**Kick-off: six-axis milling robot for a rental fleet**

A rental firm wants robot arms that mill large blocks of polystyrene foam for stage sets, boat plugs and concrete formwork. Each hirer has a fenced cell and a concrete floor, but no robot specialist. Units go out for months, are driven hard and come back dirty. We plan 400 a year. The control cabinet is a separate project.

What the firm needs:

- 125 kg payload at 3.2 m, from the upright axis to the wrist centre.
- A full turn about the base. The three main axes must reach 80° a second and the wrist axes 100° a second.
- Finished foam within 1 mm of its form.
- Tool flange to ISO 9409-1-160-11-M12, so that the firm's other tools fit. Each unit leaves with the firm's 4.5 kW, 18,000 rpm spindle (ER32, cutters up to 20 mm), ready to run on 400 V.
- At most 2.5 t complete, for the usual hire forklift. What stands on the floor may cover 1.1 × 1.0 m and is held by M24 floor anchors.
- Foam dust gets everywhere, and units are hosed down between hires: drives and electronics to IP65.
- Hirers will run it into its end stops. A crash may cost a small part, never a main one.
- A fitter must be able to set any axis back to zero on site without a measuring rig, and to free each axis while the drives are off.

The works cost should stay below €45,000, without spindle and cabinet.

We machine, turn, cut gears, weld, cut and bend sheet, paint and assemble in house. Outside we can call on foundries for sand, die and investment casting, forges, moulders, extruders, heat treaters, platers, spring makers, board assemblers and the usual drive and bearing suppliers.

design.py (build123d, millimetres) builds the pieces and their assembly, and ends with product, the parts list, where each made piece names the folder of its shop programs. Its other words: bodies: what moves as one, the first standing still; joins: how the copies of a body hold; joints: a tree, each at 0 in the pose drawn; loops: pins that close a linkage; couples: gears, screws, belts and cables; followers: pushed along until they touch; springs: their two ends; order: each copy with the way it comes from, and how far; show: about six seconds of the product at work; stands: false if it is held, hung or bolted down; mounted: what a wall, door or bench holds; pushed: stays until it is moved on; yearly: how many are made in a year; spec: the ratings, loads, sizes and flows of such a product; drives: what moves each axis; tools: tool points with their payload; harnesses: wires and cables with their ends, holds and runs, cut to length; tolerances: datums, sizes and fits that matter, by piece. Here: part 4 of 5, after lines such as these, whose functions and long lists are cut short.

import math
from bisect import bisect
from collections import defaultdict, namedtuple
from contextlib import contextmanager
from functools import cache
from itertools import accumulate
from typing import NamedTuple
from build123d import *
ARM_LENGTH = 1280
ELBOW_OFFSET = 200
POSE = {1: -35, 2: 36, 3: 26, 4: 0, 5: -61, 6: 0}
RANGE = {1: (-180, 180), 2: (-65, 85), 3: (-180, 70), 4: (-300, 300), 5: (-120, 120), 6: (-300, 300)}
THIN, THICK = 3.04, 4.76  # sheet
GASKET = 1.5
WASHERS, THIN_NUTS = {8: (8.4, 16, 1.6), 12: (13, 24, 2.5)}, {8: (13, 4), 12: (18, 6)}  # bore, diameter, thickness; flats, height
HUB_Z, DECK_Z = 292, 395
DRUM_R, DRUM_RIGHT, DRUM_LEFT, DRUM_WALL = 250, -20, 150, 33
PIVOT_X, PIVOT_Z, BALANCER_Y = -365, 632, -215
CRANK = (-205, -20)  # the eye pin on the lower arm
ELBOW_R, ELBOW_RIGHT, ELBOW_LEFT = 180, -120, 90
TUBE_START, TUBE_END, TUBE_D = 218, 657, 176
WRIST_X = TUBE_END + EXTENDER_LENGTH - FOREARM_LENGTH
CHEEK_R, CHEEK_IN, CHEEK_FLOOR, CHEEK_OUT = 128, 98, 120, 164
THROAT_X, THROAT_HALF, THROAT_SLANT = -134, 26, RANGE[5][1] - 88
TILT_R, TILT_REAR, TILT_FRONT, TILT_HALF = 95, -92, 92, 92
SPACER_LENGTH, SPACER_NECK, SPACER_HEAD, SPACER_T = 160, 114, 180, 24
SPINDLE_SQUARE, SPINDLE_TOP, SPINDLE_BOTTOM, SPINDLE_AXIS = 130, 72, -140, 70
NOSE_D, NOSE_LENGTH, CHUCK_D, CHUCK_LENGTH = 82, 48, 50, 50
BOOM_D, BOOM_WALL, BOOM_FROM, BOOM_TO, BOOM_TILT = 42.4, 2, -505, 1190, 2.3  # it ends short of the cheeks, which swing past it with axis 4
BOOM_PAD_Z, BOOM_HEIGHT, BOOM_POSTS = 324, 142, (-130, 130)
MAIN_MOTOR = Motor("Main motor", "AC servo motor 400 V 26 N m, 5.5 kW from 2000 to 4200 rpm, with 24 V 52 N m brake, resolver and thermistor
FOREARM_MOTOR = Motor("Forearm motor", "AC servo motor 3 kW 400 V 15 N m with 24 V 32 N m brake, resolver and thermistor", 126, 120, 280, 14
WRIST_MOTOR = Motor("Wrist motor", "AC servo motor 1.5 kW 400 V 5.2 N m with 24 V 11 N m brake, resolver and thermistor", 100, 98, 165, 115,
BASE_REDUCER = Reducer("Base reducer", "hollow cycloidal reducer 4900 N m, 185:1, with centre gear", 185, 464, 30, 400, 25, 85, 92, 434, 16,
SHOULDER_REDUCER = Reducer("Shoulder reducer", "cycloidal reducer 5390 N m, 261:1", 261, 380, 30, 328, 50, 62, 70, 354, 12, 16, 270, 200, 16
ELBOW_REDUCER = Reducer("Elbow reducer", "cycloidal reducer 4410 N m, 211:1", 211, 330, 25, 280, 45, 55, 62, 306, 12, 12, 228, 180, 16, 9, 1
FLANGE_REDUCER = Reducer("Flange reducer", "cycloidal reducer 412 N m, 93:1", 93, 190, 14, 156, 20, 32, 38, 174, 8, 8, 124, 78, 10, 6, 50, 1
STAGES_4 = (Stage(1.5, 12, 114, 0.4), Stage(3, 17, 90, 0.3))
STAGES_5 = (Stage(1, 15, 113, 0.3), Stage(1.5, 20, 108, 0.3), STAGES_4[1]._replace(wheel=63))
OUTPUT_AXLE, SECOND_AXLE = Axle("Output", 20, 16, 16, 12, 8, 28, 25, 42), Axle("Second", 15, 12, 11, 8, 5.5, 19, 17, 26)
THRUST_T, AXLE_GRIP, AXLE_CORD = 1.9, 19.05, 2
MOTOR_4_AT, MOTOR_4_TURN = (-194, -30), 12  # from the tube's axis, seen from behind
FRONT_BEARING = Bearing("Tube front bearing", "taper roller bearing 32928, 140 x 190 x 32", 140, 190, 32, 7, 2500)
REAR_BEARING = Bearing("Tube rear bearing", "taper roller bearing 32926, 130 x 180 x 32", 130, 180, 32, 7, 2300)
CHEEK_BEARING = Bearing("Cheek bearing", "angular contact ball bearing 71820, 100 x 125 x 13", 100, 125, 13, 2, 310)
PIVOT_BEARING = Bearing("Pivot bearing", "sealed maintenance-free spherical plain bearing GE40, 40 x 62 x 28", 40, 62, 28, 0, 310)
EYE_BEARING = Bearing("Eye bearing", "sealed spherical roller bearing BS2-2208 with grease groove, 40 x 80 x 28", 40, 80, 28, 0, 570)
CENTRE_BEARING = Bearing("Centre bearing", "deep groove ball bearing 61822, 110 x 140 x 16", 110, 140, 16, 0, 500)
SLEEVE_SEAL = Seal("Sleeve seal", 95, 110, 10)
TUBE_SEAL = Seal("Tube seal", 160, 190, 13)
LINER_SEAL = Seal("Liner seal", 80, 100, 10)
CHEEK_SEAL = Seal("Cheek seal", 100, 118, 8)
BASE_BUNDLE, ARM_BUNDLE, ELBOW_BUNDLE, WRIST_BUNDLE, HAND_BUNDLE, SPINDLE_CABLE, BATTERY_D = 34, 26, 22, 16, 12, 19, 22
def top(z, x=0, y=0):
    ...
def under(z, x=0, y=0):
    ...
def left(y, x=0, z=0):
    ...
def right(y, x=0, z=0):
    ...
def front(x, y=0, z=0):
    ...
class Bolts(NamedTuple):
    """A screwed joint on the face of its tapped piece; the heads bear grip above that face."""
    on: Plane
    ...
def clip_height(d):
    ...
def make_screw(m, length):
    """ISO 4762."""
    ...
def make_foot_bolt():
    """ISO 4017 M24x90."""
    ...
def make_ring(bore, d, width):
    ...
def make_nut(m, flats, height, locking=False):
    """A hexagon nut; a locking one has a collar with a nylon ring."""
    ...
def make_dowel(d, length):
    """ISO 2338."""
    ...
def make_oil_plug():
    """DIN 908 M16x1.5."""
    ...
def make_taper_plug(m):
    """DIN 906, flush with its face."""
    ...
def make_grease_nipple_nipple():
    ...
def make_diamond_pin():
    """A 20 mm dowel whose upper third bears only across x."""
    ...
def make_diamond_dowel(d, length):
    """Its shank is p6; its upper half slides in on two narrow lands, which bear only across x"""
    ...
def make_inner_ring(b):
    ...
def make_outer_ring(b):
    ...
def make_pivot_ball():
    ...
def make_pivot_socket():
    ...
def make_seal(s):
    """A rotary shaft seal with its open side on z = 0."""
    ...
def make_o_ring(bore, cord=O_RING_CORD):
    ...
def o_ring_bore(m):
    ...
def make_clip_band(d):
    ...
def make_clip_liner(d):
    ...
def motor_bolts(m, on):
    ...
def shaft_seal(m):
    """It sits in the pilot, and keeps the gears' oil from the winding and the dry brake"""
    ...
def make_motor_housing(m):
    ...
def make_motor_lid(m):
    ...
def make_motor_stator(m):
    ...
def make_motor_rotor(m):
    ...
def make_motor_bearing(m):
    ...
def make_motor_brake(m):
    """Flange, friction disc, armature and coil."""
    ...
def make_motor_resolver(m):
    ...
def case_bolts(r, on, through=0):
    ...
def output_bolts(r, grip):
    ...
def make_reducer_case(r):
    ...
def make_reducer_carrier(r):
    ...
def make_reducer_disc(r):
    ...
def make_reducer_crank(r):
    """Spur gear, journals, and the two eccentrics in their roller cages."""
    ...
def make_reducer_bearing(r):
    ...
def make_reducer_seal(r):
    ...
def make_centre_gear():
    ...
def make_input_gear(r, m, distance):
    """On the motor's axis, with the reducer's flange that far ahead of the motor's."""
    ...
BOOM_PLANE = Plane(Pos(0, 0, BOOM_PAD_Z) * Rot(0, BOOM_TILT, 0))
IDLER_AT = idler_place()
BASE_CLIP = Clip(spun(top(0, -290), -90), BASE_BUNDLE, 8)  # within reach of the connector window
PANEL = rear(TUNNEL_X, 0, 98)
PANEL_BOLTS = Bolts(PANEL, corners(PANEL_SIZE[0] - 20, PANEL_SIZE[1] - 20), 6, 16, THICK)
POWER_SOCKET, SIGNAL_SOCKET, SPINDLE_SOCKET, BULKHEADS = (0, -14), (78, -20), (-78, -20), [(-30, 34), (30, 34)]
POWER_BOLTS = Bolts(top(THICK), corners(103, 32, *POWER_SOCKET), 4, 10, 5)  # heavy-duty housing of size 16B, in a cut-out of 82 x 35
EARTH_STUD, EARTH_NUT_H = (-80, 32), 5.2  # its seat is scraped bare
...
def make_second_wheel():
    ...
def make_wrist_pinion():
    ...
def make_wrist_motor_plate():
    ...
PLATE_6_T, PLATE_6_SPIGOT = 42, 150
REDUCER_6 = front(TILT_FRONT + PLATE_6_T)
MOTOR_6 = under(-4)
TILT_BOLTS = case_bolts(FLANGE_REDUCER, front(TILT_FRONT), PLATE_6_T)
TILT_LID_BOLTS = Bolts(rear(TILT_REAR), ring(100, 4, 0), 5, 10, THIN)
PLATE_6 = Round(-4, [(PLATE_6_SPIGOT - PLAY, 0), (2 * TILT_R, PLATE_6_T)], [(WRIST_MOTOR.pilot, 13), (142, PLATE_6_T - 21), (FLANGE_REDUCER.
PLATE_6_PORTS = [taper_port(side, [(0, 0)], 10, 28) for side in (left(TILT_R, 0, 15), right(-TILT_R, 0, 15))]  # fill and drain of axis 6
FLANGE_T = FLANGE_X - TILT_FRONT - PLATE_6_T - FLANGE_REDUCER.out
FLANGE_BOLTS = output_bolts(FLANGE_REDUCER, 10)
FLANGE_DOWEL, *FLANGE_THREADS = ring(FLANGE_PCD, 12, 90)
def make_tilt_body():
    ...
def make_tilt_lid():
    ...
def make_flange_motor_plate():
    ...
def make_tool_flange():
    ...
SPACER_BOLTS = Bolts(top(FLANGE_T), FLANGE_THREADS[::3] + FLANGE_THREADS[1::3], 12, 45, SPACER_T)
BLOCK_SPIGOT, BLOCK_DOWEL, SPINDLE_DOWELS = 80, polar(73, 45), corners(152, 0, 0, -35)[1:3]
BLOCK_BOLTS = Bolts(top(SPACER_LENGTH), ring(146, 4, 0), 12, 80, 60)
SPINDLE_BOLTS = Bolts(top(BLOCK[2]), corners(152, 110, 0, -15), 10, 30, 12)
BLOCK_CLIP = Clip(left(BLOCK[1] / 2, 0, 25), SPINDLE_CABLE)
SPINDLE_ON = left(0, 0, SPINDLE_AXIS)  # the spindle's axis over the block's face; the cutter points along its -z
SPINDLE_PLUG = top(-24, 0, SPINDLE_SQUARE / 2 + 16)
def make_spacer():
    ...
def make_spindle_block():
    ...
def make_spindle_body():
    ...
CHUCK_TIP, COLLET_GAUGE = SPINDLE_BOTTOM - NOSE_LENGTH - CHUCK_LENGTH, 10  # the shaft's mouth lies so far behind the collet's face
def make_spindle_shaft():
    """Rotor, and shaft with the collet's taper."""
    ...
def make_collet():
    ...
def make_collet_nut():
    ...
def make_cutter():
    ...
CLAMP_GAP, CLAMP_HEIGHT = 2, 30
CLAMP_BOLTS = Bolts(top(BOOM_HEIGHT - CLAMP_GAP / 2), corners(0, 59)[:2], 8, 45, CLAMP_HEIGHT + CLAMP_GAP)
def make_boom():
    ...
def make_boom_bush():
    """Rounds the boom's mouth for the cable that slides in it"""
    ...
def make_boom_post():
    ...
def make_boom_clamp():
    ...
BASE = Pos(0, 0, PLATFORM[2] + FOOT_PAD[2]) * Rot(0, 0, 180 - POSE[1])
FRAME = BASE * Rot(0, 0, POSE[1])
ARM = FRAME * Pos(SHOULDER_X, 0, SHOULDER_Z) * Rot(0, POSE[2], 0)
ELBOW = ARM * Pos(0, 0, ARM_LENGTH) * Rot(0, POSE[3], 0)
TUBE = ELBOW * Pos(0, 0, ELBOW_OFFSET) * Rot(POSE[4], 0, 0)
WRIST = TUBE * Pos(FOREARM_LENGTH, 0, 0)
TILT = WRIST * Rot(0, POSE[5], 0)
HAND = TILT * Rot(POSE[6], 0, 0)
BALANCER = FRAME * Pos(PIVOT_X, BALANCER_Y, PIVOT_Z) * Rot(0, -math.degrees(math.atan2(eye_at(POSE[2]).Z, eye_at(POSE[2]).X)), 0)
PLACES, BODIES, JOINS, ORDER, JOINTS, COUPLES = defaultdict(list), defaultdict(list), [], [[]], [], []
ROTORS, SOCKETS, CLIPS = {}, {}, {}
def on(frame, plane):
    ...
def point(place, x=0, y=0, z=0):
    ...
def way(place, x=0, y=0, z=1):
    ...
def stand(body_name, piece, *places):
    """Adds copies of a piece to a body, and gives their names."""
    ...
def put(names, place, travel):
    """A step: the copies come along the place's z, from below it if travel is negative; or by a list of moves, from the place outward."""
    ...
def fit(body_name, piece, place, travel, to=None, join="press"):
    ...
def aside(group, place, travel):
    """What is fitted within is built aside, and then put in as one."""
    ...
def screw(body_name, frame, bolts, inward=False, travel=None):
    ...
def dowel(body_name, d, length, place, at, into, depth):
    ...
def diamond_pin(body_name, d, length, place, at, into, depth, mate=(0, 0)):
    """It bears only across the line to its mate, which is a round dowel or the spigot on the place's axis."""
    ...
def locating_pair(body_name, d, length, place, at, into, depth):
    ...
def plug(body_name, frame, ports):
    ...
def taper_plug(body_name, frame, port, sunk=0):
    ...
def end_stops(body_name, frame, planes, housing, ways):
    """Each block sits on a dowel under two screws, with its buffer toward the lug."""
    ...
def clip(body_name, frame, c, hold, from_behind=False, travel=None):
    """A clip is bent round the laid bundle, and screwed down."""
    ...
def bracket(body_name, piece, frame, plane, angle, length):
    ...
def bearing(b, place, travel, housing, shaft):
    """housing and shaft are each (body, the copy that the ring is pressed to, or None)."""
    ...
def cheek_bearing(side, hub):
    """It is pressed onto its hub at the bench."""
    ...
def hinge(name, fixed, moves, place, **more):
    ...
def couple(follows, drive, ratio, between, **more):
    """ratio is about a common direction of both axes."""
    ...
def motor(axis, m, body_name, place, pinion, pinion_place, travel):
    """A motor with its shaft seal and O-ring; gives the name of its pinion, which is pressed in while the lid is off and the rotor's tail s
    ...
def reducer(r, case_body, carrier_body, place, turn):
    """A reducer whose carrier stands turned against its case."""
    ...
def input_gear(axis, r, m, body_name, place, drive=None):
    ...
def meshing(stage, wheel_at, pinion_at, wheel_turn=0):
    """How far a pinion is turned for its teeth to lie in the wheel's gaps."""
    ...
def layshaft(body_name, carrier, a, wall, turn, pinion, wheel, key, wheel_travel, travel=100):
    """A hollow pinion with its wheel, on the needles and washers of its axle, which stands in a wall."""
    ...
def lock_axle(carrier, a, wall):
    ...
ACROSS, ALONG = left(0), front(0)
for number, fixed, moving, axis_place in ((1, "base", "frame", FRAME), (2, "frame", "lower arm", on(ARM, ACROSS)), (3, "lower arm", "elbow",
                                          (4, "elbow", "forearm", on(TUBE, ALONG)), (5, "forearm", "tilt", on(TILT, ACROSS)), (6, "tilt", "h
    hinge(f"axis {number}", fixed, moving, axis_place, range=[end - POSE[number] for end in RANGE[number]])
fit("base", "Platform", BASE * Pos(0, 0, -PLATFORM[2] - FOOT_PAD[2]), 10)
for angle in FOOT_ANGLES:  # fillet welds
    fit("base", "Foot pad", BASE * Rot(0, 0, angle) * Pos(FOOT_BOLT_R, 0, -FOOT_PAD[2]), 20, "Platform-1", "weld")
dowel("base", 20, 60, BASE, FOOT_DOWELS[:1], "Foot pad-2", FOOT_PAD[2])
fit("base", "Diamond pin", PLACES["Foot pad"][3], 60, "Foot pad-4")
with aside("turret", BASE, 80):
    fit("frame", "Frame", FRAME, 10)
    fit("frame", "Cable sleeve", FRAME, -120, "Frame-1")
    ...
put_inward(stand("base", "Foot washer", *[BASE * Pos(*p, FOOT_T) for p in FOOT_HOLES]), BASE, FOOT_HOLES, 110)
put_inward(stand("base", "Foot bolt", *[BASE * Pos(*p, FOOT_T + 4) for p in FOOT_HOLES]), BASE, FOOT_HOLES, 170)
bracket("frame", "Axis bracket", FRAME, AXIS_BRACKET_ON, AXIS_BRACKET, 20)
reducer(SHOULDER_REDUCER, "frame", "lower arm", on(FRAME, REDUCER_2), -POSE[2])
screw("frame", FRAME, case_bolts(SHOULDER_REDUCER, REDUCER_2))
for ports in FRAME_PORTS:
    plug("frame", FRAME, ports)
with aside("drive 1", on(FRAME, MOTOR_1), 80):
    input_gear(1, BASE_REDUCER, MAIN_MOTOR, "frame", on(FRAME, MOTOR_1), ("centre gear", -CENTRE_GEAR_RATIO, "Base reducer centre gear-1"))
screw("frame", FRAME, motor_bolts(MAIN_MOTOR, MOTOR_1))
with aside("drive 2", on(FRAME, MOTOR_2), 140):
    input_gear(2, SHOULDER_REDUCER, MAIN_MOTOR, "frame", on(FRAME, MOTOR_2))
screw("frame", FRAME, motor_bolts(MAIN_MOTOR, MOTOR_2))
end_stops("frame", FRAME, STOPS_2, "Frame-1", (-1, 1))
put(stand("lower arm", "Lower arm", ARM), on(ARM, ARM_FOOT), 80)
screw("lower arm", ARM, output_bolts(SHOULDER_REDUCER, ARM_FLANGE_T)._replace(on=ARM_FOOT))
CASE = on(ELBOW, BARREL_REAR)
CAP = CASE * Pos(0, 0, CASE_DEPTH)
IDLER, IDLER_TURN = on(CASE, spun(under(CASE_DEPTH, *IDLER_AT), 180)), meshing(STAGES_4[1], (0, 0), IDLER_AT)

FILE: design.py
with aside("elbow", on(ELBOW, ACROSS), 60):
    fit("elbow", "Elbow housing", ELBOW, 10)
    bearing(FRONT_BEARING, on(ELBOW, BARREL_FRONT.offset(-FRONT_SEAT)), 70, ("elbow", "Elbow housing-1"), ("forearm", "Tube shaft-1"))
    fit("elbow", TUBE_SEAL.name, on(ELBOW, BARREL_FRONT.offset(-TUBE_SEAL.width - 1)), 30, "Elbow housing-1")
    fit("forearm", "Tube shaft", CASE, -500)
    bearing(REAR_BEARING, CASE * Pos(0, 0, -REAR_SEAT), 140, ("elbow", "Elbow housing-1"), ("forearm", "Tube shaft-1"))
    fit("forearm", TUBE_KEY.name, on(CASE, TUBE_KEY.on), 15, "Tube shaft-1")
    locating_pair("elbow", 8, 24, CASE, CASE_DOWELS, "Elbow housing-1", 12)
    fit("elbow", "Gear case", CASE, 110)
    screw("elbow", ELBOW, CASE_BOLTS)
    layshaft("idler", "elbow", OUTPUT_AXLE, IDLER, 180 - IDLER_TURN, "Output pinion", "Idler wheel", OUTPUT_KEY, 40, -110)
    fit("forearm", "Tube wheel", CASE, 110, "Tube shaft-1")
    fit("forearm", "Lock nut", CASE * Pos(0, 0, NUT_Z), 30)
    fit("forearm", LINER_SEAL.name, on(CASE, under(SHAFT_TAIL - 2)), -30, "Tube shaft-1")
    couple("idler", "axis 4", -STAGES_4[1].wheel / STAGES_4[1].pinion, ["Output pinion-1", "Tube wheel-1"])
    with aside("drive 4", on(CASE, MOTOR_4), 60):
        place = CASE * Pos(*MOTOR_4_AT) * Rot(0, 0, meshing(STAGES_4[0], IDLER_AT, MOTOR_4_AT, IDLER_TURN))
        motor(4, FOREARM_MOTOR, "elbow", on(CASE, MOTOR_4), "Forearm pinion", place, 40)
    screw("elbow", CASE, motor_bolts(FOREARM_MOTOR, MOTOR_4))
    couple("motor 4", "idler", -STAGES_4[0].wheel / STAGES_4[0].pinion, ["Forearm pinion-1", "Idler wheel-1"])
    locating_pair("elbow", 6, 20, CAP, CAP_DOWELS, "Gear case-1", 11)
    fit("elbow", "Gear cap", CAP, 40)
    screw("elbow", CASE, CAP_BOLTS)
    lock_axle("elbow", OUTPUT_AXLE, IDLER)
    fit("elbow", "Cable liner", on(CAP, LINER_BOLTS.on), 120)
    screw("elbow", CAP, LINER_BOLTS)
    reducer(ELBOW_REDUCER, "elbow", "lower arm", on(ELBOW, REDUCER_3), POSE[3])
    screw("elbow", ELBOW, case_bolts(ELBOW_REDUCER, REDUCER_3))
    for place, ports in ((CASE, CASE_PORT), (CAP, CAP_PORT), (ELBOW, ELBOW_PORTS)):
        plug("elbow", place, ports)
    bracket("elbow", "Elbow bracket", ELBOW, ELBOW_BRACKET_ON, ELBOW_BRACKET, 16)
    with aside("drive 3", on(ELBOW, MOTOR_3), 180):
        input_gear(3, ELBOW_REDUCER, MAIN_MOTOR, "elbow", on(ELBOW, MOTOR_3), ("axis 3", -ELBOW_REDUCER.ratio, "Elbow reducer crank-1"))
    screw("elbow", ELBOW, motor_bolts(MAIN_MOTOR, MOTOR_3))
    end_stops("elbow", ELBOW, STOPS_3, "Elbow housing-1", (1, -1))
    bracket("elbow", "Cable post", ELBOW, CABLE_POST_ON, CABLE_POST, 16)
screw("lower arm", ARM, output_bolts(ELBOW_REDUCER, ARM_FLANGE_T)._replace(on=ARM_HEAD))
# The round covers go on before the arm's harness, which is threaded through their grommets and clipped through the hatch.
for k, bolts in enumerate(ARM_COVER_BOLTS, 1):
    with aside(f"arm cover {k}", on(ARM, bolts.on), 20):
        fit("lower arm", "Grommet", on(ARM, bolts.on), 20, fit("lower arm", "Arm cover", on(ARM, bolts.on), 10), "snap")
    screw("lower arm", ARM, bolts)

# ---------------------------------------------------------------- forearm and wrist
for piece_name, start, behind in (("Forearm tube", TUBE_START, "Tube shaft-1"), ("Extender", TUBE_END, "Forearm tube-1")):
    diamond_pin("forearm", 12, 30, on(TUBE, front(start)), TUBE_DOWEL[0], behind, 15)
    fit("forearm", piece_name, on(TUBE, front(start)), 30)
    screw("forearm", TUBE, TUBE_BOLTS._replace(on=front(start)), inward=True)
diamond_pin("forearm", 12, 30, on(WRIST, front(WRIST_X)), TUBE_DOWEL[0], "Extender-1", 15)
GEARS = on(WRIST, GEAR_SIDE.offset(CHEEK_FLOOR))
THIRD_TURN = meshing(STAGES_5[2], (0, 0), THIRD_AT, -POSE[5])
SECOND_TURN = meshing(STAGES_5[1], THIRD_AT, SECOND_AT, THIRD_TURN)
PLATE_5_PLACE, PLATE_6_PLACE = on(WRIST, PLATE_5_ON), on(TILT, front(TILT_FRONT))
FLANGE = on(HAND, REDUCER_6.offset(FLANGE_REDUCER.out))
with aside("wrist", on(WRIST, ALONG), 70):
    fit("forearm", "Wrist housing", WRIST, 10)
    for up in (1, -1):
        throat = WRIST * Pos(THROAT_X - 1, 0, up * THROAT_HALF) * Rot(0, 90 - up * THROAT_SLANT, 0)
        fit("forearm", "Wrist buffer", throat * Pos(-up * 25, 0), 20, "Wrist housing-1", "glue")
    for side in (GEAR_SIDE, CABLE_SIDE):
        fit("forearm", CHEEK_SEAL.name, on(WRIST, side.offset(CHEEK_IN + CHEEK_SEAL.width + 0.5).reverse()), -80, "Wrist housing-1")
    with aside("tilt", on(WRIST, ALONG), 250):
        fit("tilt", "Tilt body", TILT, 10)
        with aside("drive 6", PLATE_6_PLACE, 190):
            input_gear(6, FLANGE_REDUCER, WRIST_MOTOR, "tilt", on(PLATE_6_PLACE, MOTOR_6))
            fit("tilt", "Flange motor plate", PLATE_6_PLACE, 40)
            screw("tilt", PLATE_6_PLACE, motor_bolts(WRIST_MOTOR, MOTOR_6))
        reducer(FLANGE_REDUCER, "tilt", "hand", on(TILT, REDUCER_6), POSE[6])
        screw("tilt", TILT, TILT_BOLTS)
        for port in PLATE_6_PORTS:
            taper_plug("tilt", PLATE_6_PLACE, port)
        fit("hand", "Tool flange", FLANGE, 20)
        screw("hand", on(HAND, REDUCER_6), FLANGE_BOLTS)
        fit("tilt", "Tilt lid", on(TILT, TILT_LID_BOLTS.on), 10)
        screw("tilt", TILT, TILT_LID_BOLTS)
    dowel("tilt", 12, 30, on(TILT, GEAR_SIDE.offset(TILT_HALF)), HUB_DOWELS, "Tilt body-1", 15)
    with aside("tilt wheel", on(TILT, GEAR_SIDE), 100):
        cheek_bearing(GEAR_SIDE, fit("tilt", "Tilt wheel", on(TILT, GEAR_SIDE), 10))
    screw("tilt", on(TILT, GEAR_SIDE), WHEEL_BOLTS)
    locating_pair("forearm", 6, 20, PLATE_5_PLACE, PLATE_5_DOWELS, "Wrist housing-1", 11)
    with aside("drive 5", GEARS, 260):
        place = GEARS * Pos(MOTOR_5_X, 0) * Rot(0, 0, meshing(STAGES_5[0], SECOND_AT, (MOTOR_5_X, 0), SECOND_TURN))
        motor(5, WRIST_MOTOR, "forearm", on(PLATE_5_PLACE, MOTOR_5), "Wrist pinion", place, 40)
        fit("forearm", "Wrist motor plate", PLATE_5_PLACE, 60)
        screw("forearm", PLATE_5_PLACE, motor_bolts(WRIST_MOTOR, MOTOR_5))
    screw("forearm", WRIST, PLATE_5_BOLTS)
    # The forearm's harness is laid here: motor 6 is plugged through the open cheek, with the trunnion threaded on its lead.
    with aside("trunnion", on(TILT, CABLE_SIDE), 90):
        trunnion = fit("tilt", "Cable trunnion", on(TILT, CABLE_SIDE), 10)
        fit("tilt", "Cheek shim", on(TILT, CABLE_SIDE.offset(CHEEK_FLOOR)), -40)
        cheek_bearing(CABLE_SIDE, trunnion)
    screw("tilt", on(TILT, CABLE_SIDE), HUB_BOLTS)
    clip("tilt", on(TILT, CABLE_SIDE), TRUNNION_CLIP, "trunnion")
    layshaft("second shaft", "forearm", SECOND_AXLE, GEARS * Pos(*SECOND_AT), SECOND_TURN, "Second shaft", "Second wheel", SECOND_KEY, -50)
    layshaft("third shaft", "forearm", OUTPUT_AXLE, GEARS * Pos(*THIRD_AT), THIRD_TURN, "Output pinion", "Third wheel", OUTPUT_KEY, 40)
    for follower, driver, stage, pair in (("third shaft", "axis 5", STAGES_5[2], ["Output pinion-2", "Tilt wheel-1"]),
                                          ("second shaft", "third shaft", STAGES_5[1], ["Second shaft-1", "Third wheel-1"]),
                                          ("motor 5", "second shaft", STAGES_5[0], ["Wrist pinion-1", "Second wheel-1"])):
        couple(follower, driver, -stage.wheel / stage.pinion, pair)
    locating_pair("forearm", 8, 24, on(WRIST, GEAR_LID_BOLTS.on), LID_DOWELS, "Wrist housing-1", 12)
    fit("forearm", "Gear lid", on(WRIST, GEAR_LID_BOLTS.on), 45)
    screw("forearm", WRIST, GEAR_LID_BOLTS)
    lock_axle("forearm", OUTPUT_AXLE, GEARS * Pos(*THIRD_AT))
    lock_axle("forearm", SECOND_AXLE, GEARS * Pos(*SECOND_AT))
    plug("forearm", on(WRIST, GEAR_LID_BOLTS.on), LID_PORTS)
    clip("forearm", WRIST, CHEEK_CLIP, "cheek", travel=70)
    bracket("forearm", "Wrist bracket", WRIST, WRIST_BRACKET_ON, WRIST_BRACKET, 12)
    clip("forearm", WRIST, WRIST_BRACKET.clip(WRIST_BRACKET_ON, WRIST_BUNDLE), "wrist")
# The harness's tail and its two plugs are drawn back through the forearm as the wrist is offered up.
screw("forearm", WRIST, TUBE_BOLTS._replace(on=WRIST_FACE), inward=True)
clip("elbow", CASE, CASE_CLIP, "case")
FOREARM_CLIPS = {hold: CLIPS.pop(hold) for hold in list(CLIPS)}

# ---------------------------------------------------------------- balancer
CYLINDER = on(BALANCER, ALONG)
EYE = CYLINDER * Pos(0, 0, eye_at(POSE[2]).length) * Rot(0, 0, 90)
# A press holds the front wall against the springs for its screws, and the eye pin goes in with the arm upright and the piston jacked; neither has a step
with aside("balancer", BALANCER, 420):
    fit("balancer", "Balancer housing", BALANCER, 10)
    fit("balancer", "Guide tube", CYLINDER * Pos(0, 0, BALANCER_FLOOR), 570, "Balancer housing-1", "glue")  # retaining compound
    with aside("rod", CYLINDER, 480):
        fit("rod", "Piston", EYE * Pos(0, 0, PISTON_AT), 10)
        fit("rod", "Piston bush", EYE * Pos(0, 0, PISTON_AT + 2), -60, "Piston-1")
        fit("rod", "Piston rod", EYE * Pos(0, 0, -EYE_NECK - ROD_LENGTH), 50)
    fit("balancer", "Inner spring", CYLINDER * Pos(0, 0, SPRING_FROM), 560)
    fit("balancer", "Outer spring", CYLINDER * Pos(0, 0, SPRING_FROM), 560)
    with aside("front wall", CYLINDER, 140):
        fit("balancer", "Front wall", on(BALANCER, END_BOLTS.on), 10)
        fit("balancer", "Guide ring", on(BALANCER, END_BOLTS.on), -50, "Front wall-1")
    screw("balancer", BALANCER, END_BOLTS)
    fit("rod", "Rod eye", EYE, 50)
    bearing(EYE_BEARING, on(EYE, right(EYE_WIDTH / 2)), 40, ("rod", "Rod eye-1"), ("lower arm", "Eye pin-1"))
    fit("rod", "Grease nipple", on(EYE, GREASE_WAY.on), 12)
    taper_plug("balancer", BALANCER, JACK_PORTS)
    fit("lower arm", "Eye shim", on(ARM, LUG_FACES[0]), -20)
    for k, boss in enumerate(BALANCER_BOSSES, 1):
        bearing(PIVOT_BEARING, on(BALANCER, boss.offset(-PIVOT_BEARING.width)), 40, ("balancer", "Balancer housing-1"), ("frame", f"Trunnion pin-{k}"))
for ear in EARS:
    fit("frame", "Trunnion pin", on(FRAME, ear), 70)
screw("frame", FRAME, TRUNNION_BOLTS[1])
screw("frame", FRAME, TRUNNION_BOLTS[0]._replace(at=TRUNNION_BOLTS[0].at[2:]))
bracket("frame", "Hose stay", FRAME, HOSE_STAY_ON, HOSE_STAY, 30)
COUPLINGS = [on(on(FRAME, HOSE_STAY_ON), front(0, *hole)) for hole in HOSE_STAY.leg_holes]
for place in COUPLINGS:
    fit("frame", "Hose coupling", place, 25)
    fit("frame", "Nut M12", on(place, under(-HOSE_STAY.t)), 20)
fit("lower arm", "Eye pin", on(ARM, LUG_FACES[1]), 100)
fit("lower arm", "Eye washer", on(ARM, left(BALANCER_Y + EYE_WIDTH / 2, *CRANK)), 20)
screw("lower arm", on(ARM, LUG_FACES[1]), EYE_BOLT)
hinge("balancer", "frame", "balancer", on(BALANCER, ACROSS), range=[-6, 34])
JOINTS.append({"name": "rod", "type": "slide", "on": "balancer", "moves": "rod", "at": point(EYE), "axis": way(EYE),
               "range": [-DRAWN_OUT - 1, eye_at(RANGE[2][1]).length - eye_at(POSE[2]).length + 1]})

# ---------------------------------------------------------------- spindle and boom
SPACER_PLACE = FLANGE * Pos(0, 0, FLANGE_T)
BLOCK_PLACE = SPACER_PLACE * Pos(0, 0, SPACER_LENGTH)
SPINDLE = on(on(BLOCK_PLACE, SPINDLE_BOLTS.on), SPINDLE_ON)
CUTTER = SPINDLE * Pos(0, 0, SPINDLE_BOTTOM - NOSE_LENGTH - 6)

BOOM = on(on(ELBOW, BOOM_PLANE), front(BOOM_FROM, 0, BOOM_HEIGHT))
diamond_pin("hand", 12, 30, SPACER_PLACE, FLANGE_DOWEL, "Tool flange-1", 15)
fit("hand", "Spacer", SPACER_PLACE, 30)
screw("hand", FLANGE, SPACER_BOLTS, inward=True)
diamond_pin("hand", 12, 30, BLOCK_PLACE, BLOCK_DOWEL, "Spacer-1", 15)
fit("hand", "Spindle block", BLOCK_PLACE, 20)
screw("hand", SPACER_PLACE, BLOCK_BOLTS)
locating_pair("hand", 8, 24, on(BLOCK_PLACE, SPINDLE_BOLTS.on), SPINDLE_DOWELS, "Spindle block-1", 13)
put(stand("hand", "Spindle body", SPINDLE) + stand("spindle", "Spindle shaft", SPINDLE), BLOCK_PLACE, 30)
screw("hand", BLOCK_PLACE, SPINDLE_BOLTS)
fit("spindle", "Collet", SPINDLE * Pos(0, 0, CHUCK_TIP), -40)
fit("spindle", "Collet nut", SPINDLE * Pos(0, 0, CHUCK_TIP), -30)
fit("spindle", "Cutter", CUTTER, -60, "Collet-1", "clamp")
hinge("spindle", "hand", "spindle", SPINDLE)
POSTS = [on(ELBOW, bolts.on) for bolts in POST_BOLTS]
for place, bolts in zip(POSTS, POST_BOLTS):
    fit("elbow", "Boom post", place, 20)
    screw("elbow", ELBOW, bolts)
put(stand("elbow", "Boom", BOOM), POSTS[0], 40)
for place in POSTS:
    fit("elbow", "Boom clamp", place * Pos(0, 0, BOOM_HEIGHT + CLAMP_GAP / 2), 40, "Boom-1", "clamp")
    screw("elbow", place, CLAMP_BOLTS)
for end in (under(0), top(BOOM_TO - BOOM_FROM)):
    fit("elbow", "Boom bush", on(BOOM, end), 30, "Boom-1")

# ---------------------------------------------------------------- clips, sockets, boards and covers, after the arm's harness
clip("base", BASE, BASE_CLIP, "base", travel=[(0, 0, 70), (0, -300, 0)])
clip("frame", FRAME, AXIS_BRACKET.clip(AXIS_BRACKET_ON, BASE_BUNDLE), "hub")
clip("frame", FRAME, DECK_CLIP, "deck")
clip("frame", FRAME, DRUM_CLIP, "drum")
for arm_clip, hold_name in zip(ARM_CLIPS, ("arm low", "arm high")):
    clip("lower arm", ARM, arm_clip, hold_name)
clip("elbow", ELBOW, CABLE_POST.clip(CABLE_POST_ON, ARM_BUNDLE), "post")
clip("elbow", ELBOW, ELBOW_BRACKET.clip(ELBOW_BRACKET_ON, ELBOW_BUNDLE, 90), "elbow")
clip("hand", BLOCK_PLACE, BLOCK_CLIP, "block")
PANEL_PLACE = on(BASE, PANEL)
EARTH_RING = on(PANEL_PLACE, under(-EARTH_NUT_H, *EARTH_STUD))
with aside("connectors", PANEL_PLACE, 40):
    fit("base", "Connector plate", PANEL_PLACE, 10)
    fit("base", "Power socket", PANEL_PLACE * Pos(*POWER_SOCKET, THICK), 30)
    screw("base", PANEL_PLACE, POWER_BOLTS)
    for piece_name, spot in (("Signal socket", SIGNAL_SOCKET), ("Spindle socket", SPINDLE_SOCKET), *(("Bulkhead", p) for p in BULKHEADS)):
        fit("base", piece_name, PANEL_PLACE * Pos(*spot, THICK), 30)
        fit("base", "Bulkhead nut" if spot in BULKHEADS else "Socket nut", on(PANEL_PLACE, under(0, *spot)), 15)
    EARTH_SCREW = fit("base", "Screw M6x20", PANEL_PLACE * Pos(*EARTH_STUD, THICK), 22)
    fit("base", "Earth nut", on(PANEL_PLACE, under(0, *EARTH_STUD)), 18)
    fit("base", "Nut M6", EARTH_RING * Pos(0, 0, 1), 12)
screw("base", BASE, PANEL_BOLTS)
fit("base", "Connector guard", on(BASE, GUARD_BOLTS.on), 170)
screw("base", BASE, GUARD_BOLTS)

COVER = on(FRAME, HATCH_BOLTS.on.offset(GASKET))
BATTERY = on(on(COVER, BATTERY_CLIP.on), left(0, 0, clip_height(BATTERY_D)))
CLIPS["entry"] = {"by": fit("frame", "Entry grommet", on(FRAME, CABLE_WAY), 30, "Frame-1"), "after": "Entry grommet-1",
                  "at": point(on(FRAME, CABLE_WAY)), "along": way(on(FRAME, CABLE_WAY))}
fit("frame", "Board gasket", on(FRAME, HATCH_BOLTS.on), 10)
with aside("boards", COVER, 60):
    fit("frame", "Board cover", COVER, 10)
    for spot in BUTTON_HOLES:
        fit("frame", "Button cap", COVER * Pos(*spot), 10, "Board cover-1", "snap")
    clip("frame", COVER, BATTERY_CLIP, "battery", from_behind=True)
    fit("frame", "Battery", BATTERY, 60, CLIPS.pop("battery")["by"], "clamp")
    put(stand("frame", "Standoff", *[COVER * Pos(*p, -STANDOFF) for p in STANDOFFS]), COVER, -10)
    screw("frame", COVER, Bolts(top(0), STANDOFFS[:4], 3, 6, THIN))
    fit("frame", "Button guard", COVER * Pos(BRAKE_BOARD.x, 0, THIN), 10)
    screw("frame", COVER, Bolts(top(0), STANDOFFS[4:], 3, 12, THIN + THICK))
    fit("frame", "Resolver board", COVER * Pos(RESOLVER_BOARD.x, 0, -STANDOFF) * Rot(180, 0, 0), 20)
    fit("frame", "Brake board", COVER * Pos(BRAKE_BOARD.x, 0, -STANDOFF) * Rot(180, 0, 0), 20)
    screw("frame", COVER, Bolts(under(-STANDOFF), STANDOFFS, 3, 6, BOARD_T))
screw("frame", FRAME, HATCH_BOLTS)
fit("lower arm", "Arm hatch", on(ARM, ARM_HATCH_BOLTS.on), 20)
screw("lower arm", ARM, ARM_HATCH_BOLTS)
fit("forearm", "Cheek gasket", on(WRIST, CABLE_LID_BOLTS.on), 10)
fit("forearm", "Cable lid", on(WRIST, CABLE_LID_BOLTS.on.offset(GASKET)), 20)
screw("forearm", WRIST, CABLE_LID_BOLTS)
fit("forearm", "Hub cover", on(PLACES["Cable lid"][0], HUB_COVER_BOLTS.on), 10)
screw("forearm", PLACES["Cable lid"][0], HUB_COVER_BOLTS)


# Rails, all from the cabinet, which also holds their fuses, the drives, the contactors and the stop circuit that cuts them:
#   400 V from one servo drive an axis, by screened cables: 10.5 A each to motors 1 to 3, 7 A to motor 4, 3.5 A each to motors 5 and 6; power socket, pins 1 to 30
#   400 V from the inverter, by a screened cable: 9 A to the spindle, whose thermal switch stops the inverter; spindle socket
#   24 V 5 A for the brakes, and their release; power socket, pins 31 to 34, to the brake board, which feeds each brake by a pair of its own
#   24 V 0.5 A and RS-485; signal socket to the resolver board, which reads each resolver and thermistor by a screened cable and is backed by a 7.2 V battery
# Every screen has a contact at both ends, and every single wire but the battery's two is insulated for 600 V.
SERIAL_NETS, BRAKE_SUPPLY_NETS = ["+24V", "GND", "A", "B", "SCREEN"], ["+24VB", "RELEASE", "GND", "GND"]
BRAKE_AMPS = {1: 0.9, 2: 0.9, 3: 0.9, 4: 0.7, 5: 0.5, 6: 0.5}
MOTOR_CABLES = {**dict.fromkeys((1, 2, 3), (2.5, 10.1, 10.5)), 4: (1.5, 8.5, 7), **dict.fromkeys((5, 6), (0.5, 6.2, 3.5)), "S": (2.5, 10.5, 9)}  # mm2, diameter, amps
PHASE_COLOURS, CORE_COLOURS = ("black", "brown", "grey"), ("white", "brown", "green", "yellow", "grey", "pink", "blue", "red")
BRAKE_PIN, RESOLVER_PIN = 6, 8  # their first pins in a motor's plug, after the phases, the earth and the screen
WRIST_AXES = (5, 6)


def resolver_nets(axis):
    """Pairs for the excitation, the sine, the cosine and the winding's thermistor, and their screen."""
    return [*(f"{signal}{pole}" for signal in (f"EXC{1 + (axis > 3)}", f"SIN{axis}", f"COS{axis}") for pole in "PN"), f"TEMP{axis}", "GND", "SCREEN"]


def screened(kind, d, source, load, cores):
    """source and load are each an end and its first pin; the last core is the screen's drain."""
    return {"kind": kind, "d": d, "from": source[0], "to": load[0],
            "cores": [[net, str(source[1] + k), str(load[1] + k), colour, amps] for k, (net, colour, amps) in enumerate(cores)]}


def motor_cable(axis, source, load, pair=()):
    area, d, amps = MOTOR_CABLES[axis]
    phases = [(f"{phase}{axis}", colour, amps) for phase, colour in zip("UVW", PHASE_COLOURS)]
    return screened(f"4x{area} screened robot cable", d, source, (load, 1), [*phases, ("PE", "green-yellow", 0), *pair, ("PE", "clear", 0)])


def signal_cable(area, d, source, load, nets, amps):
    cores = [(net, colour, amps) for net, colour in zip(nets[:-1], CORE_COLOURS)]
    return screened(f"{len(cores)}x{area} screened robot cable, twisted pairs", d, source, load, [*cores, (nets[-1], "clear", 0)])


def servo_cables(axis, power, resolver, load):
    return motor_cable(axis, power, load), signal_cable(0.14, 5.4, resolver, (load, RESOLVER_PIN), resolver_nets(axis), 0.05)


def brake_wires(axis, plus, minus, load):
    return ([f"BRAKE{axis}", plus, f"{load}.{BRAKE_PIN}", "AWG22 flex 600 V red", BRAKE_AMPS[axis]],
            ["GND", minus, f"{load}.{BRAKE_PIN + 1}", "AWG22 flex 600 V blue", BRAKE_AMPS[axis]])


def lead(frame, *spots):
    return [point(frame, *p) for p in spots]


def mouth(copy, by, place, **more):
    return {"on": copy, "by": by, "at": point(place), "out": way(place), "row": way(place, 1, 0, 0), **more}


def breakout(frame, at, along):
    return {"at": point(frame, *at), "along": way(frame, *along)}


def sleeved(*via):
    return {"via": list(via), "cover": "sleeve"}


def behind_panel(at, depth):
    return on(PANEL_PLACE, under(THICK - depth, *at))


def inline(axis, up, **more):
    """One half of the plug pair at which a wrist motor's leads part, behind motor 3."""
    place = on(ELBOW, (top if up else under)(-110, *PAIRS_AT[axis]))
    return {"by": "M23 17", "body": "elbow", "at": point(place), "out": way(place), "row": way(place, 1, 0, 0), "keyed": f"insert coded for axis {axis}", **more}


PAIRS_AT = {5: (-118, 125), 6: (-118, 159)}
MOTOR_ENDS = {axis: mouth(copy, "Mini-Fit 2x8" if axis in WRIST_AXES else "M23 17", place) for axis, (copy, place) in SOCKETS.items()}
ARM_PLUGS = {
    "power": mouth("Connector plate-1", "heavy-duty 40", behind_panel(POWER_SOCKET, 18), drawn="Power socket-1", amps=16),
    "signal": mouth("Connector plate-1", "M23 12", behind_panel(SIGNAL_SOCKET, 14), drawn="Signal socket-1"),
    "inverter": mouth("Connector plate-1", "M23 8", behind_panel(SPINDLE_SOCKET, 14), drawn="Spindle socket-1"),
    "spindle": mouth("Spindle body-1", "M23 8", on(SPINDLE, SPINDLE_PLUG)),
    "earth": {"on": EARTH_SCREW, "by": "ring M6", "at": point(EARTH_RING), "out": way(EARTH_RING, 1, 0, 0), "row": way(EARTH_RING), "after": "Earth nut-1"},
    "serial": {"board": "Resolver board-1", "ref": "J7"},
    "brake supply": {"board": "Brake board-1", "ref": "J1"},
    "brakes": {"board": "Brake board-1", "ref": "J2"},
    **{f"m{axis}": inline(axis, False, mates=f"Forearm.x{axis}") if axis in WRIST_AXES else end for axis, end in MOTOR_ENDS.items()},
    **{f"r{axis}": {"board": "Resolver board-1", "ref": f"J{axis}", "keyed": "numbered sleeve and stepped length"} for axis in SOCKETS},
    **{f"air in {k}": mouth(f"Bulkhead-{k}", "fitting", behind_panel(at, 14), after="Bulkhead-2") for k, at in enumerate(BULKHEADS, 1)},
    **{f"air out {k}": mouth(f"Hose coupling-{k}", "fitting", on(place, COUPLING_MOUTH)) for k, place in enumerate(COUPLINGS, 1)}}
BREAKOUTS = {"tunnel": breakout(BASE, (-338, 0, clip_height(BASE_BUNDLE)), (1, 0, 0)),
             "turret": breakout(FRAME, (0, 0, 490), (0, 0, 1)),
             "boards": breakout(FRAME, (150, 110, 490), (1, 0, 0)),
             "barrel": breakout(ELBOW, (325, -10, 30), (0, 0.8, -0.6))}
BOARD_TAILS = {"serial": 160, "brake supply": 195, "brakes": 200, "r1": 150, "r2": 140, "r3": 135, "r4": 155, "r5": 145, "r6": 140}
ARM_RUNS = [
    sleeved("power", 235, "tunnel"), sleeved("inverter", 250, "tunnel"), ["signal", 250, "tunnel"], *[[f"air in {k}", 265, "tunnel"] for k in (1, 2)],
    ["earth", 300, "tunnel"], sleeved("tunnel", 48, "base"),
    # Half a turn in the bell winds and unwinds with axis 1, so that the upright stretch takes only part of the twist.
    sleeved("base", 1120, *lead(BASE, (-150, 70, 22), (0, 170, 22), (150, 110, 25), (165, -20, 40), (70, -55, 95), (0, 0, 220)), "hub", 41, "turret"),
    sleeved("turret", 510, *lead(FRAME, (25, 60, 570), (35, 190, 520), (50, 290, 560)), "m1"),
    sleeved("turret", 660, *lead(FRAME, (20, 60, 660), (25, 250, 760), (70, 385, 780)), "m2"),
    {"via": ["turret", 260, *lead(FRAME, (-10, 30, 560), (0, 85, 540)), "entry", 65, "boards"], "cover": "braid"},
    *[["boards", length, end] for end, length in BOARD_TAILS.items()],
    *[["turret", length, *lead(FRAME, (10, y, 700), (-36, y, 829), (-132, y, 915)), f"air out {k}"] for k, y, length in ((1, 40, 705), (2, 55, 715))],
    sleeved("turret", 350, *lead(FRAME, (40, -60, 560)), "deck",
            1195, *lead(FRAME, (200, -380, 450), (290, -470, 640)), *lead(ARM, (0, -345, 0), (10, -230, 150)), "arm low", 295, "arm high",
            1045, *lead(ARM, (10, -270, 1120), (0, -345, ARM_LENGTH)), *lead(ELBOW, (110, -470, 90)), "post",
            365, *lead(ELBOW, (250, -200, 160), (300, -110, 75)), "barrel", 590, *lead(ELBOW, (324, 70, -110), (290, 130, -225), (185, 170, -255)), "elbow"),
    sleeved("barrel", 360, *lead(ELBOW, (315, 100, 35), (260, 180, 150)), "m4"),
    sleeved("elbow", 380, *lead(ELBOW, (-70, 220, -285), (-35, 320, -270)), "m3"), sleeved("elbow", 210, "m5"), sleeved("elbow", 205, "m6"),
    {"via": ["turret", 560, *lead(FRAME, (25, 100, 680), (120, 175, 790)), "drum",
             5480, *lead(FRAME, (330, 215, 1025), (520, 400, 1220), (730, 680, 1660), (940, 680, 2090), (1010, 470, 2410), (1115, 110, 2640)),
             *lead(BOOM, (0, 0, 0), (0, 0, BOOM_TO - BOOM_FROM)), *lead(TILT, (45, -200, 275), (120, -355, 190), (230, -245, 125)), "block", 290, "spindle"], "cover": "red conduit 14"}]
CHEEK = on(WRIST, CABLE_SIDE)
FOREARM_RUNS = [
    sleeved("x5", 185, "case"), sleeved("x6", 190, "case"),
    sleeved("case", 1860, *lead(ELBOW, (-440, 40, 130), (-360, 0, ELBOW_OFFSET)), *lead(TUBE, (200, 0, 0), (800, 0, 0)), "wrist", 78, "neck"),
    ["neck", 120, "m5"],
    # Axis 5 rolls a loop along the cheek; from the trunnion's clip to its plug the lead turns with motor 6.
    sleeved("neck", 460, *lead(CHEEK, (-350, 5, 60), (-260, 15, 90), (-175, 15, 128), (-130, -10, 128), (-135, -55, 128)), "cheek",
            790, *lead(CHEEK * Pos(0, 0, 136), (-240, -50), (-245, 5), (-185, 62), (-80, 90), (10, 85), (58, 42), (62, -15), (28, -56), (-25, -58), (-60, -20), (-55, 32)), "trunnion",
            160, *lead(CHEEK, (19, 32, 146), (17, 1, 134), (2, -3, 100)), "m6")]
HARNESSES = [
    {"name": "Forearm", "after": "Cheek shim-1", "runs": FOREARM_RUNS,
     "ends": {name: end for axis in WRIST_AXES for name, end in ((f"x{axis}", inline(axis, True, mates=f"Arm.m{axis}", after="Boom bush-2")), (f"m{axis}", MOTOR_ENDS[axis]))},
     "holds": {**FOREARM_CLIPS, "neck": breakout(WRIST, (-440, 0, 0), (1, 0, 0))},
     "wires": [wire for axis in WRIST_AXES for wire in brake_wires(axis, f"x{axis}.{BRAKE_PIN}", f"x{axis}.{BRAKE_PIN + 1}", f"m{axis}")],
     "cables": [cable for axis in WRIST_AXES for cable in servo_cables(axis, (f"x{axis}", 1), (f"x{axis}", RESOLVER_PIN), f"m{axis}")]},
    {"name": "Arm", "after": "Boom bush-2", "ends": ARM_PLUGS, "holds": {**CLIPS, **BREAKOUTS}, "runs": ARM_RUNS,
     "wires": [["PE", "power.35", "earth.1", "2.5 mm2 flex 600 V green-yellow"],
               *[[net, f"power.{31 + k}", f"brake supply.{k + 1}", f"AWG18 flex 600 V {colour}", amps]
                 for k, (net, colour, amps) in enumerate(zip(BRAKE_SUPPLY_NETS, ("red", "orange", "blue", "blue"), (4.4, 4.4, 2.2, 2.2)))],
               *[wire for axis in SOCKETS for wire in brake_wires(axis, f"brakes.{axis}", f"brakes.{axis + 6}", f"m{axis}")]],
     "cables": [*[cable for axis in SOCKETS for cable in servo_cables(axis, ("power", 5 * axis - 4), (f"r{axis}", 1), f"m{axis}")],
                motor_cable("S", ("inverter", 1), "spindle", [("THERMAL1", "white 0.25 mm2", 0.02), ("THERMAL2", "blue 0.25 mm2", 0.02)]),
                signal_cable(0.25, 5.2, ("signal", 1), ("serial", 1), SERIAL_NETS, 0.5),
                *[{"kind": "PU hose 8x5", "d": 8, "from": f"air in {k}", "to": f"air out {k}"} for k in (1, 2)]]},
    {"name": "Battery", "after": "Resolver board-1",
     "ends": {"cell": mouth("Battery-1", "lead", BATTERY * Pos(0, 0, BATTERY_LENGTH / 2)), "board": {"board": "Resolver board-1", "ref": "J8"}},
     "runs": [{"via": ["cell", 175, *lead(COVER, (-60, 30, -45)), "board"], "cover": "twisted"}],
     "wires": [["VBAT", "cell.1", "board.1", "AWG24 red", 0.1], ["GND", "cell.2", "board.2", "AWG24 black", 0.1]]}]


def copies(piece, shape):
    return [place * shape for place in PLACES[piece]]


if __name__ == "__main__":
    assembly = Compound(children=[
        *copies("Platform", make_platform()),  # Platform
        *copies("Foot pad", make_foot_pad()),  # Foot pad
        *copies("Dowel 20x60", make_dowel(20, 60)),  # Dowel 20x60
        *copies("Diamond pin", make_diamond_pin()),  # Diamond pin
        *copies("Frame", make_frame()),  # Frame
        *copies("Cable sleeve", make_cable_sleeve()),  # Cable sleeve
        *copies("Stop pin", make_stop_pin()),  # Stop pin
        *copies("Stop pivot", make_stop_pivot()),  # Stop pivot
        *copies("Centre bearing outer ring", make_outer_ring(CENTRE_BEARING)),  # Centre bearing outer ring
        *copies("Centre bearing inner ring", make_inner_ring(CENTRE_BEARING)),  # Centre bearing inner ring
        *copies("Base reducer centre gear", make_centre_gear()),  # Base reducer centre gear
        *copies("Base reducer case", make_reducer_case(BASE_REDUCER)),  # Base reducer case
        *copies("Base reducer bearing", make_reducer_bearing(BASE_REDUCER)),  # Base reducer bearing
        *copies("Base reducer seal", make_reducer_seal(BASE_REDUCER)),  # Base reducer seal
        *copies("Base reducer carrier", make_reducer_carrier(BASE_REDUCER)),  # Base reducer carrier
        *copies("Base reducer disc", make_reducer_disc(BASE_REDUCER)),  # Base reducer disc
        *copies("Base reducer crank", make_reducer_crank(BASE_REDUCER)),  # Base reducer crank
        *copies("Sleeve seal", make_seal(SLEEVE_SEAL)),  # Sleeve seal
        *copies("Base", make_base()),  # Base
        *copies("Taper plug M16", make_taper_plug(16)),  # Taper plug M16
        *copies("Bottom plate", make_bottom_plate()),  # Bottom plate
        *copies("Clip 34 band", make_clip_band(34)),  # Clip 34 band
        *copies("Clip 34 liner", make_clip_liner(34)),  # Clip 34 liner
        *copies("Nut M6", make_nut(6, 10, 5.2, locking=True)),  # Nut M6
        *copies("Foot washer", make_ring(25, 44, 4)),  # Foot washer
        *copies("Foot bolt", make_foot_bolt()),  # Foot bolt
        *copies("Connector plate", make_connector_plate()),  # Connector plate
        *copies("Power socket", make_power_socket()),  # Power socket
        *copies("Signal socket", make_round_socket()),  # Signal socket
        *copies("Socket nut", make_nut(25, 30, 4)),  # Socket nut
        *copies("Spindle socket", make_round_socket()),  # Spindle socket
        *copies("Bulkhead", make_bulkhead()),  # Bulkhead
        *copies("Bulkhead nut", make_nut(16, 19, 4)),  # Bulkhead nut
        *copies("Earth nut", make_nut(6, 10, EARTH_NUT_H)),  # Earth nut
        *copies("Connector guard", make_connector_guard()),  # Connector guard
        *copies("Axis bracket", make_axis_bracket()),  # Axis bracket
        *copies("Clip 26 band", make_clip_band(26)),  # Clip 26 band
        *copies("Clip 26 liner", make_clip_liner(26)),  # Clip 26 liner
        *copies("Clip 22 band", make_clip_band(22)),  # Clip 22 band
        *copies("Clip 22 liner", make_clip_liner(22)),  # Clip 22 liner
        *copies("Clip 19 band", make_clip_band(19)),  # Clip 19 band
        *copies("Clip 19 liner", make_clip_liner(19)),  # Clip 19 liner
        *copies("Shoulder reducer case", make_reducer_case(SHOULDER_REDUCER)),  # Shoulder reducer case
        *copies("Shoulder reducer bearing", make_reducer_bearing(SHOULDER_REDUCER)),  # Shoulder reducer bearing
        *copies("Shoulder reducer seal", make_reducer_seal(SHOULDER_REDUCER)),  # Shoulder reducer seal
        *copies("Shoulder reducer carrier", make_reducer_carrier(SHOULDER_REDUCER)),  # Shoulder reducer carrier
        *copies("Shoulder reducer disc", make_reducer_disc(SHOULDER_REDUCER)),  # Shoulder reducer disc
        *copies("Shoulder reducer crank", make_reducer_crank(SHOULDER_REDUCER)),  # Shoulder reducer crank
        *copies("Oil plug", make_oil_plug()),  # Oil plug
        *copies("Main motor housing", make_motor_housing(MAIN_MOTOR)),  # Main motor housing
        *copies("Main motor stator", make_motor_stator(MAIN_MOTOR)),  # Main motor stator
        *copies("Main motor brake", make_motor_brake(MAIN_MOTOR)),  # Main motor brake
        *copies("Main motor resolver", make_motor_resolver(MAIN_MOTOR)),  # Main motor resolver
        *copies("Main motor lid", make_motor_lid(MAIN_MOTOR)),  # Main motor lid
        *copies("Main motor bearing", make_motor_bearing(MAIN_MOTOR)),  # Main motor bearing
        *copies("Main motor rotor", make_motor_rotor(MAIN_MOTOR)),  # Main motor rotor
        *copies("Main motor seal", make_seal(shaft_seal(MAIN_MOTOR))),  # Main motor seal
        *copies("Main motor O-ring", make_o_ring(o_ring_bore(MAIN_MOTOR))),  # Main motor O-ring
        *copies("Base reducer input gear", make_input_gear(BASE_REDUCER, MAIN_MOTOR, DECK_Z - HUB_Z)),  # Base reducer input gear
        *copies("Dowel 8x40", make_dowel(8, 40)),  # Dowel 8x40
        *copies("Shoulder reducer input gear", make_input_gear(SHOULDER_REDUCER, MAIN_MOTOR, DRUM_LEFT - DRUM_RIGHT)),  # Shoulder reducer input gear
        *copies("Dowel 20x40", make_dowel(20, 40)),  # Dowel 20x40
        *copies("Stop block", make_stop_block()),  # Stop block
        *copies("Buffer", make_buffer()),  # Buffer
        *copies("Lower arm", make_lower_arm()),  # Lower arm
        *copies("Elbow housing", make_elbow_housing()),  # Elbow housing
        *copies("Tube front bearing outer ring", make_outer_ring(FRONT_BEARING)),  # Tube front bearing outer ring
        *copies("Tube front bearing inner ring", make_inner_ring(FRONT_BEARING)),  # Tube front bearing inner ring
        *copies("Tube seal", make_seal(TUBE_SEAL)),  # Tube seal
        *copies("Tube shaft", make_tube_shaft()),  # Tube shaft
        *copies("Tube rear bearing outer ring", make_outer_ring(REAR_BEARING)),  # Tube rear bearing outer ring
        *copies("Tube rear bearing inner ring", make_inner_ring(REAR_BEARING)),  # Tube rear bearing inner ring
        *copies("Tube key", make_key(TUBE_KEY)),  # Tube key
        *copies("Dowel 8x24", make_dowel(8, 24)),  # Dowel 8x24
        *copies("Diamond pin 8x24", make_diamond_dowel(8, 24)),  # Diamond pin 8x24
        *copies("Gear case", make_gear_case()),  # Gear case
        *copies("Output pinion", make_output_pinion()),  # Output pinion
        *copies("Wheel key", make_key(OUTPUT_KEY)),  # Wheel key
        *copies("Idler wheel", make_idler_wheel()),  # Idler wheel
        *copies("Output bearing", make_needle_cage(OUTPUT_AXLE)),  # Output bearing
        *copies("Output axle", make_output_axle()),  # Output axle
        *copies("Output washer", make_output_washer()),  # Output washer
        *copies("Output O-ring", make_o_ring(axle_neck(OUTPUT_AXLE), AXLE_CORD)),  # Output O-ring
        *copies("Tube wheel", make_tube_wheel()),  # Tube wheel
        *copies("Lock nut", make_lock_nut()),  # Lock nut
        *copies("Liner seal", make_seal(LINER_SEAL)),  # Liner seal
        *copies("Forearm motor housing", make_motor_housing(FOREARM_MOTOR)),  # Forearm motor housing
        *copies("Forearm motor stator", make_motor_stator(FOREARM_MOTOR)),  # Forearm motor stator
        *copies("Forearm motor brake", make_motor_brake(FOREARM_MOTOR)),  # Forearm motor brake
        *copies("Forearm motor resolver", make_motor_resolver(FOREARM_MOTOR)),  # Forearm motor resolver
        *copies("Forearm motor lid", make_motor_lid(FOREARM_MOTOR)),  # Forearm motor lid
        *copies("Forearm motor bearing", make_motor_bearing(FOREARM_MOTOR)),  # Forearm motor bearing
        *copies("Forearm motor rotor", make_motor_rotor(FOREARM_MOTOR)),  # Forearm motor rotor
        *copies("Forearm motor seal", make_seal(shaft_seal(FOREARM_MOTOR))),  # Forearm motor seal
        *copies("Forearm motor O-ring", make_o_ring(o_ring_bore(FOREARM_MOTOR))),  # Forearm motor O-ring
        *copies("Forearm pinion", make_forearm_pinion()),  # Forearm pinion
        *copies("Dowel 6x20", make_dowel(6, 20)),  # Dowel 6x20
        *copies("Diamond pin 6x20", make_diamond_dowel(6, 20)),  # Diamond pin 6x20
        *copies("Gear cap", make_gear_cap()),  # Gear cap
        *copies("Washer M12", make_ring(*WASHERS[12])),  # Washer M12
        *copies("Thin nut M12", make_nut(12, *THIN_NUTS[12])),  # Thin nut M12
        *copies("Cable liner", make_cable_liner()),  # Cable liner
        *copies("Elbow reducer case", make_reducer_case(ELBOW_REDUCER)),  # Elbow reducer case
        *copies("Elbow reducer bearing", make_reducer_bearing(ELBOW_REDUCER)),  # Elbow reducer bearing
        *copies("Elbow reducer seal", make_reducer_seal(ELBOW_REDUCER)),  # Elbow reducer seal
        *copies("Elbow reducer carrier", make_reducer_carrier(ELBOW_REDUCER)),  # Elbow reducer carrier

        *copies("Elbow reducer disc", make_reducer_disc(ELBOW_REDUCER)),  # Elbow reducer disc
        *copies("Elbow reducer crank", make_reducer_crank(ELBOW_REDUCER)),  # Elbow reducer crank
        *copies("Clip 16 band", make_clip_band(16)),  # Clip 16 band
        *copies("Clip 16 liner", make_clip_liner(16)),  # Clip 16 liner
        *copies("Elbow bracket", make_elbow_bracket()),  # Elbow bracket
        *copies("Elbow reducer input gear", make_input_gear(ELBOW_REDUCER, MAIN_MOTOR, ELBOW_LEFT - ELBOW_RIGHT)),  # Elbow reducer input gear
        *copies("Cable post", make_cable_post()),  # Cable post
        *copies("Forearm tube", make_forearm_tube()),  # Forearm tube
        *copies("Extender", make_extender()),  # Extender
        *copies("Wrist housing", make_wrist_housing()),  # Wrist housing
        *copies("Wrist buffer", make_wrist_buffer()),  # Wrist buffer
        *copies("Cheek seal", make_seal(CHEEK_SEAL)),  # Cheek seal
        *copies("Cheek bearing outer ring", make_outer_ring(CHEEK_BEARING)),  # Cheek bearing outer ring
        *copies("Cheek bearing inner ring", make_inner_ring(CHEEK_BEARING)),  # Cheek bearing inner ring
        *copies("Tilt body", make_tilt_body()),  # Tilt body
        *copies("Wrist motor housing", make_motor_housing(WRIST_MOTOR)),  # Wrist motor housing
        *copies("Wrist motor stator", make_motor_stator(WRIST_MOTOR)),  # Wrist motor stator
        *copies("Wrist motor brake", make_motor_brake(WRIST_MOTOR)),  # Wrist motor brake
        *copies("Wrist motor resolver", make_motor_resolver(WRIST_MOTOR)),  # Wrist motor resolver
        *copies("Wrist motor lid", make_motor_lid(WRIST_MOTOR)),  # Wrist motor lid
        *copies("Wrist motor bearing", make_motor_bearing(WRIST_MOTOR)),  # Wrist motor bearing
        *copies("Wrist motor rotor", make_motor_rotor(WRIST_MOTOR)),  # Wrist motor rotor
        *copies("Wrist motor seal", make_seal(shaft_seal(WRIST_MOTOR))),  # Wrist motor seal
        *copies("Wrist motor O-ring", make_o_ring(o_ring_bore(WRIST_MOTOR))),  # Wrist motor O-ring
        *copies("Flange reducer input gear", make_input_gear(FLANGE_REDUCER, WRIST_MOTOR, PLATE_6_T - PLATE_6.start)),  # Flange reducer input gear
        *copies("Flange motor plate", make_flange_motor_plate()),  # Flange motor plate
        *copies("Taper plug M10", make_taper_plug(10)),  # Taper plug M10
        *copies("Flange reducer case", make_reducer_case(FLANGE_REDUCER)),  # Flange reducer case
        *copies("Flange reducer bearing", make_reducer_bearing(FLANGE_REDUCER)),  # Flange reducer bearing
        *copies("Flange reducer seal", make_reducer_seal(FLANGE_REDUCER)),  # Flange reducer seal
        *copies("Flange reducer carrier", make_reducer_carrier(FLANGE_REDUCER)),  # Flange reducer carrier
        *copies("Flange reducer disc", make_reducer_disc(FLANGE_REDUCER)),  # Flange reducer disc
        *copies("Flange reducer crank", make_reducer_crank(FLANGE_REDUCER)),  # Flange reducer crank
        *copies("Tool flange", make_tool_flange()),  # Tool flange
        *copies("Tilt lid", make_tilt_lid()),  # Tilt lid
        *copies("Tilt wheel", make_tilt_wheel()),  # Tilt wheel
        *copies("Cheek shim", make_ring(CHEEK_BEARING.bore + 0.1, 110, CHEEK_SHIM)),  # Cheek shim
        *copies("Cable trunnion", make_cable_trunnion()),  # Cable trunnion
        *copies("Wrist pinion", make_wrist_pinion()),  # Wrist pinion
        *copies("Wrist motor plate", make_wrist_motor_plate()),  # Wrist motor plate
        *copies("Second shaft", make_second_shaft()),  # Second shaft
        *copies("Small key", make_key(SECOND_KEY)),  # Small key
        *copies("Second wheel", make_second_wheel()),  # Second wheel
        *copies("Second bearing", make_needle_cage(SECOND_AXLE)),  # Second bearing
        *copies("Second axle", make_second_axle()),  # Second axle
        *copies("Second washer", make_second_washer()),  # Second washer
        *copies("Second O-ring", make_o_ring(axle_neck(SECOND_AXLE), AXLE_CORD)),  # Second O-ring
        *copies("Third wheel", make_third_wheel()),  # Third wheel
        *copies("Gear lid", make_gear_lid()),  # Gear lid
        *copies("Washer M8", make_ring(*WASHERS[8])),  # Washer M8
        *copies("Thin nut M8", make_nut(8, *THIN_NUTS[8])),  # Thin nut M8
        *copies("Clip 12 band", make_clip_band(12)),  # Clip 12 band
        *copies("Clip 12 liner", make_clip_liner(12)),  # Clip 12 liner
        *copies("Wrist bracket", make_wrist_bracket()),  # Wrist bracket
        *copies("Balancer housing", make_balancer_housing()),  # Balancer housing
        *copies("Guide tube", make_guide_tube()),  # Guide tube
        *copies("Piston", make_piston()),  # Piston
        *copies("Piston bush", make_ring(GUIDE_D + 0.1, GUIDE_D + 4, 50)),  # Piston bush
        *copies("Piston rod", make_piston_rod()),  # Piston rod
        *copies("Inner spring", make_inner_spring()),  # Inner spring
        *copies("Outer spring", make_outer_spring()),  # Outer spring
        *copies("Front wall", make_front_wall()),  # Front wall
        *copies("Guide ring", make_guide_ring()),  # Guide ring
        *copies("Rod eye", make_rod_eye()),  # Rod eye
        *copies("Eye bearing outer ring", make_outer_ring(EYE_BEARING)),  # Eye bearing outer ring
        *copies("Eye bearing inner ring", make_inner_ring(EYE_BEARING)),  # Eye bearing inner ring
        *copies("Grease nipple", make_grease_nipple_nipple()),  # Grease nipple
        *copies("Pivot bearing outer ring", make_pivot_socket()),  # Pivot bearing outer ring
        *copies("Pivot bearing inner ring", make_pivot_ball()),  # Pivot bearing inner ring
        *copies("Eye shim", make_ring(EYE_BEARING.bore + 0.1, 46, EYE_SHIM)),  # Eye shim
        *copies("Trunnion pin", make_trunnion_pin()),  # Trunnion pin
        *copies("Hose stay", make_hose_stay()),  # Hose stay
        *copies("Hose coupling", make_coupling()),  # Hose coupling
        *copies("Nut M12", make_nut(12, 18, 10.8, locking=True)),  # Nut M12
        *copies("Eye pin", make_eye_pin()),  # Eye pin
        *copies("Eye washer", make_eye_washer()),  # Eye washer
        *copies("Dowel 12x30", make_dowel(12, 30)),  # Dowel 12x30
        *copies("Diamond pin 12x30", make_diamond_dowel(12, 30)),  # Diamond pin 12x30
        *copies("Spacer", make_spacer()),  # Spacer
        *copies("Spindle block", make_spindle_block()),  # Spindle block
        *copies("Spindle body", make_spindle_body()),  # Spindle body
        *copies("Spindle shaft", make_spindle_shaft()),  # Spindle shaft
        *copies("Collet", make_collet()),  # Collet
        *copies("Collet nut", make_collet_nut()),  # Collet nut
        *copies("Cutter", make_cutter()),  # Cutter
        *copies("Boom post", make_boom_post()),  # Boom post
        *copies("Boom", make_boom()),  # Boom
        *copies("Boom clamp", make_boom_clamp()),  # Boom clamp
        *copies("Boom bush", make_boom_bush()),  # Boom bush
        *copies("Entry grommet", make_entry_grommet()),  # Entry grommet
        *copies("Board gasket", make_board_gasket()),  # Board gasket
        *copies("Board cover", make_board_cover()),  # Board cover
        *copies("Button cap", make_button_cap()),  # Button cap
        *copies("Battery", make_battery()),  # Battery
        *copies("Standoff", make_standoff()),  # Standoff
        *copies("Button guard", make_button_guard()),  # Button guard
        *copies("Resolver board", make_resolver_board()),  # Resolver board
        *copies("Brake board", make_brake_board()),  # Brake board
        *copies("Arm cover", make_arm_cover()),  # Arm cover
        *copies("Grommet", make_grommet()),  # Grommet
        *copies("Arm hatch", make_arm_hatch()),  # Arm hatch
        *copies("Cheek gasket", make_cheek_gasket()),  # Cheek gasket
        *copies("Cable lid", make_cable_lid()),  # Cable lid
        *copies("Hub cover", make_hub_cover()),  # Hub cover
        *copies("Screw M3x6", make_screw(3, 6)),  # Screw M3x6
        *copies("Screw M3x12", make_screw(3, 12)),  # Screw M3x12
        *copies("Screw M4x10", make_screw(4, 10)),  # Screw M4x10
        *copies("Screw M5x8", make_screw(5, 8)),  # Screw M5x8
        *copies("Screw M5x10", make_screw(5, 10)),  # Screw M5x10
        *copies("Screw M6x8", make_screw(6, 8)),  # Screw M6x8
        *copies("Screw M6x12", make_screw(6, 12)),  # Screw M6x12
        *copies("Screw M6x16", make_screw(6, 16)),  # Screw M6x16
        *copies("Screw M6x20", make_screw(6, 20)),  # Screw M6x20
        *copies("Screw M6x25", make_screw(6, 25)),  # Screw M6x25
        *copies("Screw M8x16", make_screw(8, 16)),  # Screw M8x16
        *copies("Screw M8x20", make_screw(8, 20)),  # Screw M8x20
        *copies("Screw M8x25", make_screw(8, 25)),  # Screw M8x25
        *copies("Screw M8x30", make_screw(8, 30)),  # Screw M8x30
